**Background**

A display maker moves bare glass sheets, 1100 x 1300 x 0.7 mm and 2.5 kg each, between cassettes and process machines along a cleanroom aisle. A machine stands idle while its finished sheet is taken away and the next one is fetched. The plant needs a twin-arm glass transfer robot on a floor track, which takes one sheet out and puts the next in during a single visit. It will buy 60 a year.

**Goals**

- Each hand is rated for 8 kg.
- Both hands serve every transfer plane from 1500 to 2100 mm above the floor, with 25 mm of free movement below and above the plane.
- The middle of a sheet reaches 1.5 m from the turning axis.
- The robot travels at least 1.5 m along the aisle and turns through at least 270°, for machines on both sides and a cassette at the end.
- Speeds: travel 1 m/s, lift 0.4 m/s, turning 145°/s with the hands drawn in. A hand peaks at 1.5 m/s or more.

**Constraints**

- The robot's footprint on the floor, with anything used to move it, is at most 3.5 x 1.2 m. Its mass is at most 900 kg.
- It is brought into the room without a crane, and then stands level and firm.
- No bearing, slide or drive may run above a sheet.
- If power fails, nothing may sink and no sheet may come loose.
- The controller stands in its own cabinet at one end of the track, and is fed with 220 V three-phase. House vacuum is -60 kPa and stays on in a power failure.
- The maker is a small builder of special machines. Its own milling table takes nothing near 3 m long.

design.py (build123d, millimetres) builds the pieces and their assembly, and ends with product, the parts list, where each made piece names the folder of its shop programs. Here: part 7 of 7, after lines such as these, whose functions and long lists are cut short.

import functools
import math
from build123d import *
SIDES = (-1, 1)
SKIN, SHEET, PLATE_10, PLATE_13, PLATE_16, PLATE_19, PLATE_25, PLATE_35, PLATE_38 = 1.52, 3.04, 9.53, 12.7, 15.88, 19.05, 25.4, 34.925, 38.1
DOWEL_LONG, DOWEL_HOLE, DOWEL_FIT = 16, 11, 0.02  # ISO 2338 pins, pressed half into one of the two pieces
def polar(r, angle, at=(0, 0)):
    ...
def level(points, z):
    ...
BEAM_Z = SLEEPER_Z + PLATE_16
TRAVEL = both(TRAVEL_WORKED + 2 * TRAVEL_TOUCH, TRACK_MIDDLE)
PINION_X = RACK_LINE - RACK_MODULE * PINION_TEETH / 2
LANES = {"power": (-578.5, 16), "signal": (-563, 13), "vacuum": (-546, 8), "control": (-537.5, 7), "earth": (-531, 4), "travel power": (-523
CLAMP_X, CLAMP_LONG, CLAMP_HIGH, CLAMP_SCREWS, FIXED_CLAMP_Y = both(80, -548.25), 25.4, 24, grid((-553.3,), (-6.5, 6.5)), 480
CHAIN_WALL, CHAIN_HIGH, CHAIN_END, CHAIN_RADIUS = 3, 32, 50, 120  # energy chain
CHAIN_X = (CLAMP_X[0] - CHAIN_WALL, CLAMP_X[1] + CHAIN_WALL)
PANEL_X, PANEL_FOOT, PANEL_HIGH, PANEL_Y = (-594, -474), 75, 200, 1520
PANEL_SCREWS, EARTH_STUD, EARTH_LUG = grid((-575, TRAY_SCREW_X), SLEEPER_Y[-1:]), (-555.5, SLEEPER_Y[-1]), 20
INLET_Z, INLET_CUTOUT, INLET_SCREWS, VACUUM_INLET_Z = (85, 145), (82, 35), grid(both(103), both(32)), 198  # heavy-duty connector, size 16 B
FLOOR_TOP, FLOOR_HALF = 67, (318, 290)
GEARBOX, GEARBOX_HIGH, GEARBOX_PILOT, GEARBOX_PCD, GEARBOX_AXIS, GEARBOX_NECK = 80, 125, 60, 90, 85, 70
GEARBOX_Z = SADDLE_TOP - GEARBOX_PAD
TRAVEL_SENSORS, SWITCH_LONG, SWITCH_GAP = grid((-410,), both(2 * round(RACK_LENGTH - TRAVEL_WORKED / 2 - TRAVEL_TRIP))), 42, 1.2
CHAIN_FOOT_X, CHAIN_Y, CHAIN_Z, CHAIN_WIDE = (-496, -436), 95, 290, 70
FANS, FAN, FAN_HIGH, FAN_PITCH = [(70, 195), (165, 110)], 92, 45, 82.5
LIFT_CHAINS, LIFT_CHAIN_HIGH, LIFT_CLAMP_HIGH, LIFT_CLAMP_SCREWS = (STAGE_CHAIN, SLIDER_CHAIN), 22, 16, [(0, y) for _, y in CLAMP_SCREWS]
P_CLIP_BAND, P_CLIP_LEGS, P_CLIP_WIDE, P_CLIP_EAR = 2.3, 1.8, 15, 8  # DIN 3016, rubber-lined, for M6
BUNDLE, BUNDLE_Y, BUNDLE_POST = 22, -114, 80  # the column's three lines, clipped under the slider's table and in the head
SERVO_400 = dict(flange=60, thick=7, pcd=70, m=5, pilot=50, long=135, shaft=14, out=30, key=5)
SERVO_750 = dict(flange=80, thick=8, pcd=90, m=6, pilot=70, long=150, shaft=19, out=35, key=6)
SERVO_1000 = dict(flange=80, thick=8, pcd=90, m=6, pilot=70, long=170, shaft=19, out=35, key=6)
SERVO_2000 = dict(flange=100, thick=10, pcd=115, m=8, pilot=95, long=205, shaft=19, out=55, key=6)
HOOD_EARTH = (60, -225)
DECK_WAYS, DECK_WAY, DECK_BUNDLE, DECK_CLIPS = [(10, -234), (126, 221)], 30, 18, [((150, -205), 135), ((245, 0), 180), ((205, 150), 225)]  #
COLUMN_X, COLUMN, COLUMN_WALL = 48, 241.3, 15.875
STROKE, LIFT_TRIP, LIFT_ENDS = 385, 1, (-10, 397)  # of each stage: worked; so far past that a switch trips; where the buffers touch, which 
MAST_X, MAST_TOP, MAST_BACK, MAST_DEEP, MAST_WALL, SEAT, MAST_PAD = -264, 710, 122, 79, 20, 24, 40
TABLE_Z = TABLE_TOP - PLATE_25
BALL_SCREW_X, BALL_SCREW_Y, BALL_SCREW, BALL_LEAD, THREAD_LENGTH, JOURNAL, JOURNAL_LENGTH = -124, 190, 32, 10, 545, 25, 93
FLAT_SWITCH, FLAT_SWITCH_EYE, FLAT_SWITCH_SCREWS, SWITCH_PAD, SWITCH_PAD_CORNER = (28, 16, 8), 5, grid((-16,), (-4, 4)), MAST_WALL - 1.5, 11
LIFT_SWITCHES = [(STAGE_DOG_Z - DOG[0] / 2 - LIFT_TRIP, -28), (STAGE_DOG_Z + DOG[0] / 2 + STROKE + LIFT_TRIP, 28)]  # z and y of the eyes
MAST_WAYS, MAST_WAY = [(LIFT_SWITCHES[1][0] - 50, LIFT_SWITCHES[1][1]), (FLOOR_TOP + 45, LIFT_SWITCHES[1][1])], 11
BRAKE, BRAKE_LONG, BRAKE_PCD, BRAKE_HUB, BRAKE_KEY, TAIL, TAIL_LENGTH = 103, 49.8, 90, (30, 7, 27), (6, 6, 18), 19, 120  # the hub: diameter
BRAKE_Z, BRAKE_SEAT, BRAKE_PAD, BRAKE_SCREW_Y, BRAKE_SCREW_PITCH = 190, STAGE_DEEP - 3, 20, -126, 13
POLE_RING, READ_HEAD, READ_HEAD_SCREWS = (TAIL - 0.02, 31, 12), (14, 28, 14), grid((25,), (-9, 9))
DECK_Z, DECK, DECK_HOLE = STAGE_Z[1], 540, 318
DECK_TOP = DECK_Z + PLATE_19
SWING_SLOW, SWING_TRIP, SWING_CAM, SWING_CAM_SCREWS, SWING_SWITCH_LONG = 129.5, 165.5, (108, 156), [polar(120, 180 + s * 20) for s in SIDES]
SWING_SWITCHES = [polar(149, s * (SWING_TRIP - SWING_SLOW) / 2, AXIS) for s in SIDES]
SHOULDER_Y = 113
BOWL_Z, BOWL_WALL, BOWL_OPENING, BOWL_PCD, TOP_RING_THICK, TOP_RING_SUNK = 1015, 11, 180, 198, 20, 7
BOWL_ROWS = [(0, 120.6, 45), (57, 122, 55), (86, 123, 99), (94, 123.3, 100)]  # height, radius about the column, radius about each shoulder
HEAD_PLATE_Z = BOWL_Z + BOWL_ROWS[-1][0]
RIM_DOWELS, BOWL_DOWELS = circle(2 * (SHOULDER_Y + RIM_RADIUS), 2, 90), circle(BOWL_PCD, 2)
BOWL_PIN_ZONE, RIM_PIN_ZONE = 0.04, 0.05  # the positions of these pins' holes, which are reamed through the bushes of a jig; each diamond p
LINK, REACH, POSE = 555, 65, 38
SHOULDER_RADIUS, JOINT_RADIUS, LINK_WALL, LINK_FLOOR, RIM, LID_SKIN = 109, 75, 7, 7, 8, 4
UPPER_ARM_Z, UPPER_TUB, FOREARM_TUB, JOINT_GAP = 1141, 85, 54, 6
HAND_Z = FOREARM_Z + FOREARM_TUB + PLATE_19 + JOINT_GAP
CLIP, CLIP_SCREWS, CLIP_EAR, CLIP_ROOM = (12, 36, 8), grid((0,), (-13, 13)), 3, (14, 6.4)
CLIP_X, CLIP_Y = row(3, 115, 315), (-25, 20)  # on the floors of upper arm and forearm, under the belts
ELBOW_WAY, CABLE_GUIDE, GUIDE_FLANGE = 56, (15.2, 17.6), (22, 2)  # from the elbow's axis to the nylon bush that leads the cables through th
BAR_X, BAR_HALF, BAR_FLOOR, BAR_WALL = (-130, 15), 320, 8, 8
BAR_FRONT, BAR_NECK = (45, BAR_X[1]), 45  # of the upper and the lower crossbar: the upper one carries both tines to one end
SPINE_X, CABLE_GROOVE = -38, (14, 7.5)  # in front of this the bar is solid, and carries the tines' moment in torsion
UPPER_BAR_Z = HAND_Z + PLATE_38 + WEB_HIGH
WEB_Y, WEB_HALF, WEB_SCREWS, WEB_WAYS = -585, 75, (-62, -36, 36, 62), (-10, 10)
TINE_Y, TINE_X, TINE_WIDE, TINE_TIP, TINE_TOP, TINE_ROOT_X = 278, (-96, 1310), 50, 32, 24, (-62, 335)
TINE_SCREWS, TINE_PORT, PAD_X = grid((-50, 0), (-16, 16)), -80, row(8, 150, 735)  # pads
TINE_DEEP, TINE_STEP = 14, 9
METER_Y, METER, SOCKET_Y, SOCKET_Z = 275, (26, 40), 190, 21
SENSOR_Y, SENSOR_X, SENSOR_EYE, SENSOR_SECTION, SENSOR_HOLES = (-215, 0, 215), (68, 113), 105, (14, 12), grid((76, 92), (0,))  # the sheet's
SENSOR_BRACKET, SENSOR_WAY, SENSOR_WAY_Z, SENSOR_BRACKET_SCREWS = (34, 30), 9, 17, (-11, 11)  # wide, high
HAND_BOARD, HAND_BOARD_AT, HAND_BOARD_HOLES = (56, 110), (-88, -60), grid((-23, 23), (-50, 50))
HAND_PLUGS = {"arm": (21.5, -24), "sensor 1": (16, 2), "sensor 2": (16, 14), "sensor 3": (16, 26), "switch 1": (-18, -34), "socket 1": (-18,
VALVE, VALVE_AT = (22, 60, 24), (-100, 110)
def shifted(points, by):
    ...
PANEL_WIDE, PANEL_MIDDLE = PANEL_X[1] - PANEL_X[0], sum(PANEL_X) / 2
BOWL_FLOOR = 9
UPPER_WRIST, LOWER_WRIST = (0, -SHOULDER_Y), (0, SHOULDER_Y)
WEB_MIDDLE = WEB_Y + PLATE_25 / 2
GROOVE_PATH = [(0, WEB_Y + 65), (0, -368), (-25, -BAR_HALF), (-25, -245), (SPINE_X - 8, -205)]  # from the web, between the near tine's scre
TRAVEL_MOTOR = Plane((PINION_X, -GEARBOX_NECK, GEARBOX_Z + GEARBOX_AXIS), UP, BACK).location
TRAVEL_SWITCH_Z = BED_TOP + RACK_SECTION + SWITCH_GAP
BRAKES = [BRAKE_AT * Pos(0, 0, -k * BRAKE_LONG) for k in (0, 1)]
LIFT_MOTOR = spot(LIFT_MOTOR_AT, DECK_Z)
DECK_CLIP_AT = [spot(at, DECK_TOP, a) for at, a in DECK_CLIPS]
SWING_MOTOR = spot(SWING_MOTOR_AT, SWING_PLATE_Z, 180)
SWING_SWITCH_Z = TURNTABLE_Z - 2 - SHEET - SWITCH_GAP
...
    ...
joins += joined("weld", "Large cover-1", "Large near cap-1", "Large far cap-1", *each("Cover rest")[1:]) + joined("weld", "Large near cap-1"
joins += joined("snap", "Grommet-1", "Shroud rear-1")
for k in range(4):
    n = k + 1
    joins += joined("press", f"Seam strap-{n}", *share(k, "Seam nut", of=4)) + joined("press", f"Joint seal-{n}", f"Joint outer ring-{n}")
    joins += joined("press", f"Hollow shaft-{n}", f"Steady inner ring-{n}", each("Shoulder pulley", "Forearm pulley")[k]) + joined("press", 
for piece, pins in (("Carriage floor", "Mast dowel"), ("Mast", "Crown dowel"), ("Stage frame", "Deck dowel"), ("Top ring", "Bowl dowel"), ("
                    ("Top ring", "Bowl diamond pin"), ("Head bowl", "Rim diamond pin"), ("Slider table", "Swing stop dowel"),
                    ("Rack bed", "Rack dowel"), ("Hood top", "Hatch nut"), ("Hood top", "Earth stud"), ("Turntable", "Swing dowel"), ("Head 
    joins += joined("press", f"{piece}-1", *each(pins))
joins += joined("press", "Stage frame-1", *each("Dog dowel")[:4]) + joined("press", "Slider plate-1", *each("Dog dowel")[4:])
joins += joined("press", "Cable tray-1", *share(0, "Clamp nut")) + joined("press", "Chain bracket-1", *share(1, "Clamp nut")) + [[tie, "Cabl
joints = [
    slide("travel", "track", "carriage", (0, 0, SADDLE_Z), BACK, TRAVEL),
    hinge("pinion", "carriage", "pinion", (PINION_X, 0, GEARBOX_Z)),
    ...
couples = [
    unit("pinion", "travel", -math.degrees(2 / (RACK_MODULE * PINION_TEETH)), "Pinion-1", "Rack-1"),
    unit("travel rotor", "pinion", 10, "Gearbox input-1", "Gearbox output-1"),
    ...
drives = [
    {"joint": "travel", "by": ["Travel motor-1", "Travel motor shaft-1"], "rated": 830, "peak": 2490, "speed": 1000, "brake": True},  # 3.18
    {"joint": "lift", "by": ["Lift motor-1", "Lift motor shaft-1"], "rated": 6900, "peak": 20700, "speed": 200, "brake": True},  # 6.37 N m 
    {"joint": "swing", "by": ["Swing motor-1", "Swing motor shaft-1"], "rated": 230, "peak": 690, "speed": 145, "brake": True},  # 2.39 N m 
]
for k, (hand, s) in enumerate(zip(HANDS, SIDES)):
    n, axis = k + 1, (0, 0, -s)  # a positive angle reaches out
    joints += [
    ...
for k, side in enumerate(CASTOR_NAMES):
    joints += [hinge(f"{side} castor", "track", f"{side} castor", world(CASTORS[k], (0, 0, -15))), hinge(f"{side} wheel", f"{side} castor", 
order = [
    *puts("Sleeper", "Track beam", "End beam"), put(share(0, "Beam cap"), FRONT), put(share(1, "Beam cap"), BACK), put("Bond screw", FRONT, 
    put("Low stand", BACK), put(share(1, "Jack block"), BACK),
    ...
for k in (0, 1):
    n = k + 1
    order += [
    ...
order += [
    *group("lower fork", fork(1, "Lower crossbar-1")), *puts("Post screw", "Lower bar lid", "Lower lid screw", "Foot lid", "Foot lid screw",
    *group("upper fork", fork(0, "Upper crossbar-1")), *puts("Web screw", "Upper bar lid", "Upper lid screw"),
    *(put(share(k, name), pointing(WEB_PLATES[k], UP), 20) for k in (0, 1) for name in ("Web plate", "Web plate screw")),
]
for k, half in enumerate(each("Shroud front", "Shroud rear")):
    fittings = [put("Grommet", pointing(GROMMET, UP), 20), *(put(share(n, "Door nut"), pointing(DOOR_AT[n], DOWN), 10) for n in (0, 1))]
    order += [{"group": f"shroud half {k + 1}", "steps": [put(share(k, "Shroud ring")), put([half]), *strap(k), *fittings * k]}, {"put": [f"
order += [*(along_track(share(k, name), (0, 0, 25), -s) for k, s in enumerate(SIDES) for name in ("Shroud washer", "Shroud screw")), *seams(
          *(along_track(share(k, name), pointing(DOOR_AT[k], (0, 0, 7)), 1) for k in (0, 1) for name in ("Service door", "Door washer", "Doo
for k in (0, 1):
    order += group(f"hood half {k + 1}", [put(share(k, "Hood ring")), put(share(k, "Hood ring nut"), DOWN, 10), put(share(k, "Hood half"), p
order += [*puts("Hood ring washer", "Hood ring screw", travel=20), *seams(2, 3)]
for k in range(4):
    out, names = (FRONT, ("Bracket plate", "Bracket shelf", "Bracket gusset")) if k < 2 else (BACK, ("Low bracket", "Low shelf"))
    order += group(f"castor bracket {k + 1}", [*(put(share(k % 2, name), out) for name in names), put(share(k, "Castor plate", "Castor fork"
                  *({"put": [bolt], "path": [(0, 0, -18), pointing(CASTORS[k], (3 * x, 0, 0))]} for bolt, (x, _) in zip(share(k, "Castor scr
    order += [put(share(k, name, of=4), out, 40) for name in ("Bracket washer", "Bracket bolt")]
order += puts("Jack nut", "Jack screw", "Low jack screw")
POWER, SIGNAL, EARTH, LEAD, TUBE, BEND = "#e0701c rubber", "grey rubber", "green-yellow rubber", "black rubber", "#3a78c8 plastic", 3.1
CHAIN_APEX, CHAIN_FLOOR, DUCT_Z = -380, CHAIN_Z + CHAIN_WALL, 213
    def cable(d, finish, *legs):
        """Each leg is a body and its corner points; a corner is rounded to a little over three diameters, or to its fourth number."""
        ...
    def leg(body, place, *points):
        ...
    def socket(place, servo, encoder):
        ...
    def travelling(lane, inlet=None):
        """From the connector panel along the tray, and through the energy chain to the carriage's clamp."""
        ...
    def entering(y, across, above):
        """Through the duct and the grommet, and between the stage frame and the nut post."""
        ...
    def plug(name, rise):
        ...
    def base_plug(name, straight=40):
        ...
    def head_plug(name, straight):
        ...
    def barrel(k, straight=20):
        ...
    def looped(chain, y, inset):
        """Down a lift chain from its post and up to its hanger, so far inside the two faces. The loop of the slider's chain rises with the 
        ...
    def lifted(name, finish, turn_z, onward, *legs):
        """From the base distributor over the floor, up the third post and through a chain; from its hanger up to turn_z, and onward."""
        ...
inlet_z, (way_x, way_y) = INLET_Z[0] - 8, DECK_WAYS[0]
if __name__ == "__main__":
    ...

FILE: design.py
    cables = [
        cable(4, EARTH, ("track", (PANEL_MIDDLE, PANEL_Y - 16, inlet_z), (PANEL_MIDDLE, PANEL_Y - 32, inlet_z), (EARTH_STUD[0] + 40, EARTH_STUD[1], inlet_z - 8), *barrel(0))),
        cable(4, EARTH, *travelling("earth", (6, INLET_Z[0])), ("carriage", (LANES["earth"][0], 169, CHAIN_FLOOR + 2), *entering(169, 9, -2), *barrel(1))),
        lifted("earth", EARTH, DECK_Z - 48, [(way_x, HOOD_EARTH[1], DECK_Z - 15), *barrel(2, HOOD_EARTH[0] - EARTH_LUG - way_x)]),
    ]
    # The energy chains' links carry the cables; only the two side bands of each are drawn, as round lines
    cables += [cable(CHAIN_WALL, "black plastic", *looped(chain, y + s * CHAIN_WALL / 2, LIFT_CHAIN_HIGH / 2)) for chain in LIFT_CHAINS for s, y in zip(SIDES, chain["inside"])]
    for x in (CHAIN_X[0] + CHAIN_WALL / 2, CHAIN_X[1] - CHAIN_WALL / 2):
        low, high = BEAM_Z + SHEET + CHAIN_HIGH / 2, CHAIN_Z + CHAIN_HIGH / 2
        cables.append(cable(CHAIN_WALL, "black plastic", ("track", (x, FIXED_CLAMP_Y - CHAIN_END / 2, low)), ("carriage", (x, CHAIN_APEX, low, CHAIN_RADIUS), (x, CHAIN_APEX, high, CHAIN_RADIUS), (x, CHAIN_Y - CHAIN_END / 2, high))))
    # Trunks: to the base distributor, where they end; only thin leads, bent to 7.5 diameters or more, go on through the lift's chains
    for lane, finish, inlet, turn, across, above in (("power", POWER, (-20, INLET_Z[0]), 216, 0, -14), ("signal", SIGNAL, (-20, INLET_Z[1]), 199, -2, 1), ("vacuum", TUBE, (0, VACUUM_INLET_Z), 186, -5, 12)):
        x, d = LANES[lane]
        cables.append(cable(d, finish, *travelling(lane, inlet), ("carriage", (x, turn, CHAIN_FLOOR + d / 2), *entering(turn, across, above), *base_plug(lane)[::-1])))
    # Travel motor, base board, fans and limit switches
    MOTOR_TOP = GEARBOX_Z + GEARBOX_AXIS + GEARBOX / 2
    motor_plug, encoder_plug = socket(TRAVEL_MOTOR, SERVO_1000, False), socket(TRAVEL_MOTOR, SERVO_1000, True)
    cables += [
        cable(10, POWER, *travelling("travel power", (18, INLET_Z[0])), ("carriage", (LANES["travel power"][0], 172, CHAIN_FLOOR + 5), (-445, 172, MOTOR_TOP + 7), (-445, 20, MOTOR_TOP + 7), (PINION_X, -60, MOTOR_TOP + 7), (PINION_X, motor_plug[1] + 15, MOTOR_TOP + 7))),
        cable(7, SIGNAL, *travelling("travel encoder", (24, INLET_Z[1])), ("carriage", (LANES["travel encoder"][0], 150, CHAIN_FLOOR + 3.5), (PINION_X, 150, MOTOR_TOP + 26), (PINION_X, encoder_plug[1], MOTOR_TOP + 26), encoder_plug)),
        cable(7, LEAD, *travelling("control", (6, INLET_Z[1])), ("carriage", (LANES["control"][0], 176, CHAIN_FLOOR + 3.5), *entering(176, 5, 11), *plug("control", 45))),
    ]
    for name, at, turn, across in zip(("near limit", "far limit"), TRAVEL_SENSORS, (164, 160), (1, 6)):
        cables.append(cable(3, LEAD, ("carriage", (*at, TRAVEL_SWITCH_Z + SWITCH_LONG), (*at, DUCT_Z), (at[0] - across, turn, DUCT_Z), *entering(turn, across, 19)[1:], *plug(name, 55))))
    # The upper lift switch's lead runs down behind the mast, out of the dog's way
    switch_x, behind = MAST_X + SWITCH_PAD + FLAT_SWITCH[2] / 2, MAST_X - 3
    for name, (z, y), ways, lane in zip(("low limit", "high limit"), LIFT_SWITCHES, ([], MAST_WAYS), (33, 37)):
        down_to = [(switch_x, y, ways[0][0]), (behind, y, ways[0][0]), (behind, y, ways[1][0]), (switch_x + 8, y, ways[1][0]), (switch_x + 8, y, FLOOR_TOP + 3)] if ways else [(switch_x, y, FLOOR_TOP + 3)]
        cables.append(cable(3, LEAD, ("carriage", (switch_x, y, z + FLAT_SWITCH_EYE - FLAT_SWITCH[0]), *down_to, (-200, y, FLOOR_TOP + 3), (-130, lane, FLOOR_TOP + 3), (-38, lane, FLOOR_TOP + 3), (-25, lane, FLOOR_TOP + 33), *plug(name, 18))))
    for name, (x, y), (u, v) in zip(("rear fan", "front fan"), FANS, ((-20, -FAN / 2), (-FAN / 2, -20))):
        cables.append(cable(3, LEAD, ("carriage", (x + u, y + v, FLOOR_TOP + 27), (x + u - 12 * (u < v), y + v - 12 * (v < u), FLOOR_TOP + 27), *plug(name, 12))))
    # On the middle stage: over the deck, round the column, to the lift motor; and down the stage frame's leg to the screw's brakes and encoder
    for line, finish, out, (u, v) in (("power", POWER, 3.8, (4, -5)), ("encoder", SIGNAL, -5.2, (-4, 4))):
        end, (x, y), lying = socket(LIFT_MOTOR, SERVO_2000, line == "encoder"), DECK_WAYS[1], DECK_BUNDLE / 2 + P_CLIP_BAND
        clipped = [world(clip, (-out, along, lying)) for clip, ends in zip(DECK_CLIP_AT, ((30, -134), (-110,), (-15,))) for along in ends]
        cables.append(lifted(f"lift {line}", finish, DECK_Z - 53, [(way_x + u, way_y + v - 2, DECK_Z - 12), (way_x + u, way_y + v - 2, DECK_TOP + 36), *clipped, (x + u, y + v, DECK_TOP + 36), (x + u, y + v, end[2]), end]))
    coils = [world(brake, (*polar(BRAKE / 2 + more, 145), -35)) for brake in BRAKES for more in (0, 14)]
    for name, y, ends in (("screw brake", -141, [(-180, -141, BRAKE_Z + 60), (-180, -150, BRAKE_Z - 35), coils[0]]),
                          ("screw encoder", -139, [(-174, -139, BRAKE_Z + 45), (-104, -148, BRAKE_Z + 32), (-102, -BALL_SCREW_Y + READ_HEAD[1] / 2, BRAKE_Z + 32)])):
        cables.append(lifted(name, LEAD, DECK_Z - 4, [(-70, -146, DECK_Z - 4), (ends[0][0], y, DECK_Z - 4), *ends]))
    cables.append(cable(4, LEAD, ("middle stage", *coils[:2], *coils[:1:-1])))
    # On the slider: to the swing motor and the swing's switches; and through a clip and up the hollow reducer to a clip in the head, between which the column's lines twist
    for line, finish, x in (("power", POWER, 105), ("encoder", SIGNAL, 93)):
        end = socket(SWING_MOTOR, SERVO_750, line == "encoder")
        cables.append(lifted(f"swing {line}", finish, TABLE_Z - 38, [(x, -132, TABLE_Z - 38), (x, -132, 205), (x, 0, 205), (x, 0, end[2]), end]))
    for name, (x, y), by in zip(("near switch", "far switch"), SWING_SWITCHES, ([(186, -78)], [(196, -78), (205, 0)])):
        cables.append(lifted(name, LEAD, TABLE_Z - 11, level([(80, -138), *by, (x, y)], TABLE_Z - 11) + [(x, y, SWING_SWITCH_Z - SWING_SWITCH_LONG)]))
    (_, _, low), (clip_x, _, high) = (world(clip, (0, 0, BUNDLE / 2 + P_CLIP_BAND)) for clip in BUNDLE_CLIPS)
    for line, finish, (u, v) in (("power", POWER, (0, -5.4)), ("signal", SIGNAL, (-3.8, 4.5)), ("vacuum", TUBE, (6.4, 2.6))):
        x, y, z = COLUMN_X + u, BUNDLE_Y - 54 - v, low - v
        cables.append(lifted(f"column {line}", finish, z + 69, [(x, y, z + 69), (x, y, z), (x, v, z), (x, v, TABLE_Z - 40)],
                             ("column", (clip_x + u, v, high - 60), (clip_x + u, v, high + 20), *head_plug(f"column {line}", 15)[::-1])))
    for k, (hand, s) in enumerate(zip(HANDS, SIDES)):
        bar, held, board_z = BARS[k], f"{hand} hand", BAR_FLOOR + 7.6
        plugs = dict(zip(HAND_PLUGS, shifted(HAND_PLUGS.values(), HAND_BOARD_AT)))
        for finish, name in ((POWER, "motor"), (SIGNAL, "encoder")):
            start, end = head_plug((name, -s), 25), socket(ARM_SERVOS[k], SERVO_400, name == "encoder")
            cables.append(cable(6, finish, ("column", *start, (end[0], *start[1][1:]), end)))
        # The arm cable and the vacuum tube twist in each hollow joint; clips hold them on the floors, under the belts
        for name, d, finish, w, end in (("arm", 5, LEAD, -3.2, [(SPINE_X - 4, plugs["arm"][1], board_z + 3), (HAND_BOARD_AT[0] + HAND_BOARD[0] / 2, plugs["arm"][1], board_z + 3)]),
                                        ("tube", 6, TUBE, 3.2, [(SPINE_X - 8, VALVE_AT[1], 24), (VALVE_AT[0] + VALVE[0] / 2, VALVE_AT[1], 24)])):
            web_x, trough, way_z, lying, start = math.copysign(WEB_WAYS[1], w), HAND_Z + 27 - UPPER_BAR_Z, PLATE_38 - CABLE_GROOVE[1] / 2, LINK_FLOOR + CLIP_ROOM[1] / 2, head_plug((name, s), 10)
            wrist = ([(w, UPPER_WRIST[1], trough), (web_x, WEB_MIDDLE, trough), (web_x, WEB_MIDDLE, way_z), *((x + w, y, way_z) for x, y in GROOVE_PATH[:-1]), (SPINE_X - 10 + w, GROOVE_PATH[-1][1] + 5, way_z)],
                     [(0, LOWER_WRIST[1] + w, 26)] + [(SPINE_X - 6, LOWER_WRIST[1] + w, 26)] * (w < 0))[k]
            cables.append(cable(d, finish, ("column", *start, *((COLUMN_X + w, s * SHOULDER_Y, z) for z in (start[0][2], HEAD_PLATE_Z))),
                                leg(f"{hand} inner link", UPPER_ARMS[k], (0, w, UPPER_TUB + 5), (50, w, UPPER_TUB + 5), (115, CLIP_Y[0] + w, UPPER_TUB + 5), (125, CLIP_Y[0] + w, lying), (CLIP_X[-1] + 12, CLIP_Y[0] + w, lying),
                                    (LINK - ELBOW_WAY - 28, w, 24), (LINK - ELBOW_WAY, w, 24), (LINK - ELBOW_WAY, w, -36), (LINK, w, -36), (LINK, w, 40)),
                                leg(f"{hand} forearm", FOREARMS[k], (0, w, FOREARM_TUB + 11), (70, 9 + w, FOREARM_TUB + 11), (165, CLIP_Y[1] + w, lying), (CLIP_X[-1] + 30, CLIP_Y[1] + w, lying), (LINK - 40, w, lying), (LINK, w, lying)), leg(held, bar, *wrist, *end)))
        # Inside the crossbar
        sensor_x = SENSOR_X[0] + BAR_FRONT[k] - BAR_X[1]
        ends = {f"sensor {n + 1}": [(SPINE_X - 12, y, SENSOR_WAY_Z), (BAR_FRONT[k] + 12, y, SENSOR_WAY_Z), (sensor_x - 12, y, 9), (sensor_x, y, 9)] for n, y in enumerate(SENSOR_Y)} | {"valve": [(VALVE_AT[0], 40, 20), (VALVE_AT[0], VALVE_AT[1] - VALVE[1] / 2, 20)]}
        for n, t in enumerate(SIDES):
            ends[f"switch {n + 1}"] = [(-112, t * 220, 35), (-112, t * (METER_Y - METER[1] / 2), 30)]
            ends[f"socket {n + 1}"] = [(-90, t * 150, 35), (-90, t * SOCKET_Y, SOCKET_Z), (BAR_X[0] + 18, t * SOCKET_Y, SOCKET_Z)]
            port = TINE_TOP + 7
            cables.append(cable(4, TUBE, leg(held, bar, (VALVE_AT[0] + VALVE[0] / 2, VALVE_AT[1] + t * 14, 26), (-54, VALVE_AT[1] + t * 14, 26), (-54, t * 200, 28), (TINE_PORT, t * 240, port), (TINE_PORT, t * (TINE_Y - 5), port))))
            cables.append(cable(4, TUBE, leg(held, bar, (TINE_PORT - 5, t * TINE_Y, port), (BAR_X[0] + METER[0], t * TINE_Y, port))))
        cables += [cable(2.5, LEAD, leg(held, bar, (*plugs[name], board_z + 6), (*plugs[name], 35), *end)) for name, end in ends.items()]

    def pin_holes(points, z, zone):
        return [{"at": (round(x, 2), round(y, 2), z), "size": "H7", "position": zone} for x, y in points]

    product = {
        "name": "Twin-arm glass transfer robot on a floor track",
        "yearly": 60,
        "pieces": pieces, "bodies": bodies, "joins": joins, "joints": joints, "couples": couples, "drives": drives, "cables": cables, "order": order,
        "stops": [{"joint": joint, "at": at, "between": pair} for joint, ends, pairs in (
            ("travel", TRAVEL, (["Shock absorber-1", "Stop block-1"], ["Shock absorber-2", "Stop block-2"])),
            ("lift", LIFT_ENDS, (["Stage frame-1", "Floor buffer-1"], ["Stop dog-1", "Crown buffer-1"])),
            ("lift second stage", LIFT_ENDS, (["Stop dog-3", "Catch buffer-1"], ["Slider buffer-1", "Deck-1"]))) for at, pair in zip(ends, pairs)],
        "tolerances": {
            "Top ring": {"features": pin_holes(BOWL_DOWELS, TOP_RING_THICK - DOWEL_HOLE / 2, BOWL_PIN_ZONE)},
            "Head bowl": {"features": pin_holes(BOWL_DOWELS, BOWL_FLOOR / 2, BOWL_PIN_ZONE) + pin_holes(RIM_DOWELS, BOWL_ROWS[-1][0] - DOWEL_HOLE / 2, RIM_PIN_ZONE)},
            "Head plate": {"features": pin_holes(RIM_DOWELS, DOWEL_HOLE / 2, RIM_PIN_ZONE)},
        },
        # Each fork is rated at 8 kg; a sheet weighs 2.5. Its tool point is the sheet's middle, between the two tines that carry it
        "tools": [{"on": name, "at": world(bar, (sum(PAD_X) / len(PAD_X), 0, TINE_TOP + 2.5)), "payload_kg": 8} for name, bar in zip(each("Tine")[::2], BARS)],
        "show": [
            {"move": {"lower reach": 22, "lift": 15}, "seconds": 0.5},
            {"move": {"lower reach": -70}, "seconds": 1.6},
            {"move": {"travel": 1100, "lift": 260, "swing": 150}, "seconds": 2},
            {"move": {"upper reach": 95}, "seconds": 1.6},
            {"move": {"lift": 240}, "seconds": 0.3},
            {"move": {"upper reach": 0}, "seconds": 1.6},
            {"move": {"travel": 0, "lift": 0, "swing": 0}, "seconds": 2},
            {"move": {"lower reach": 0}, "seconds": 1.2},
        ],
        "spec": {"grams": 810000, "flows": [{"of": "air", "bar": -0.6, "in": world(tine, (PAD_X[-1], 0, TINE_DEEP)), "out": world(tine, (TINE_PORT, 0, TINE_DEEP + 2)), "bore": 2} for tine in TINES]},
    }
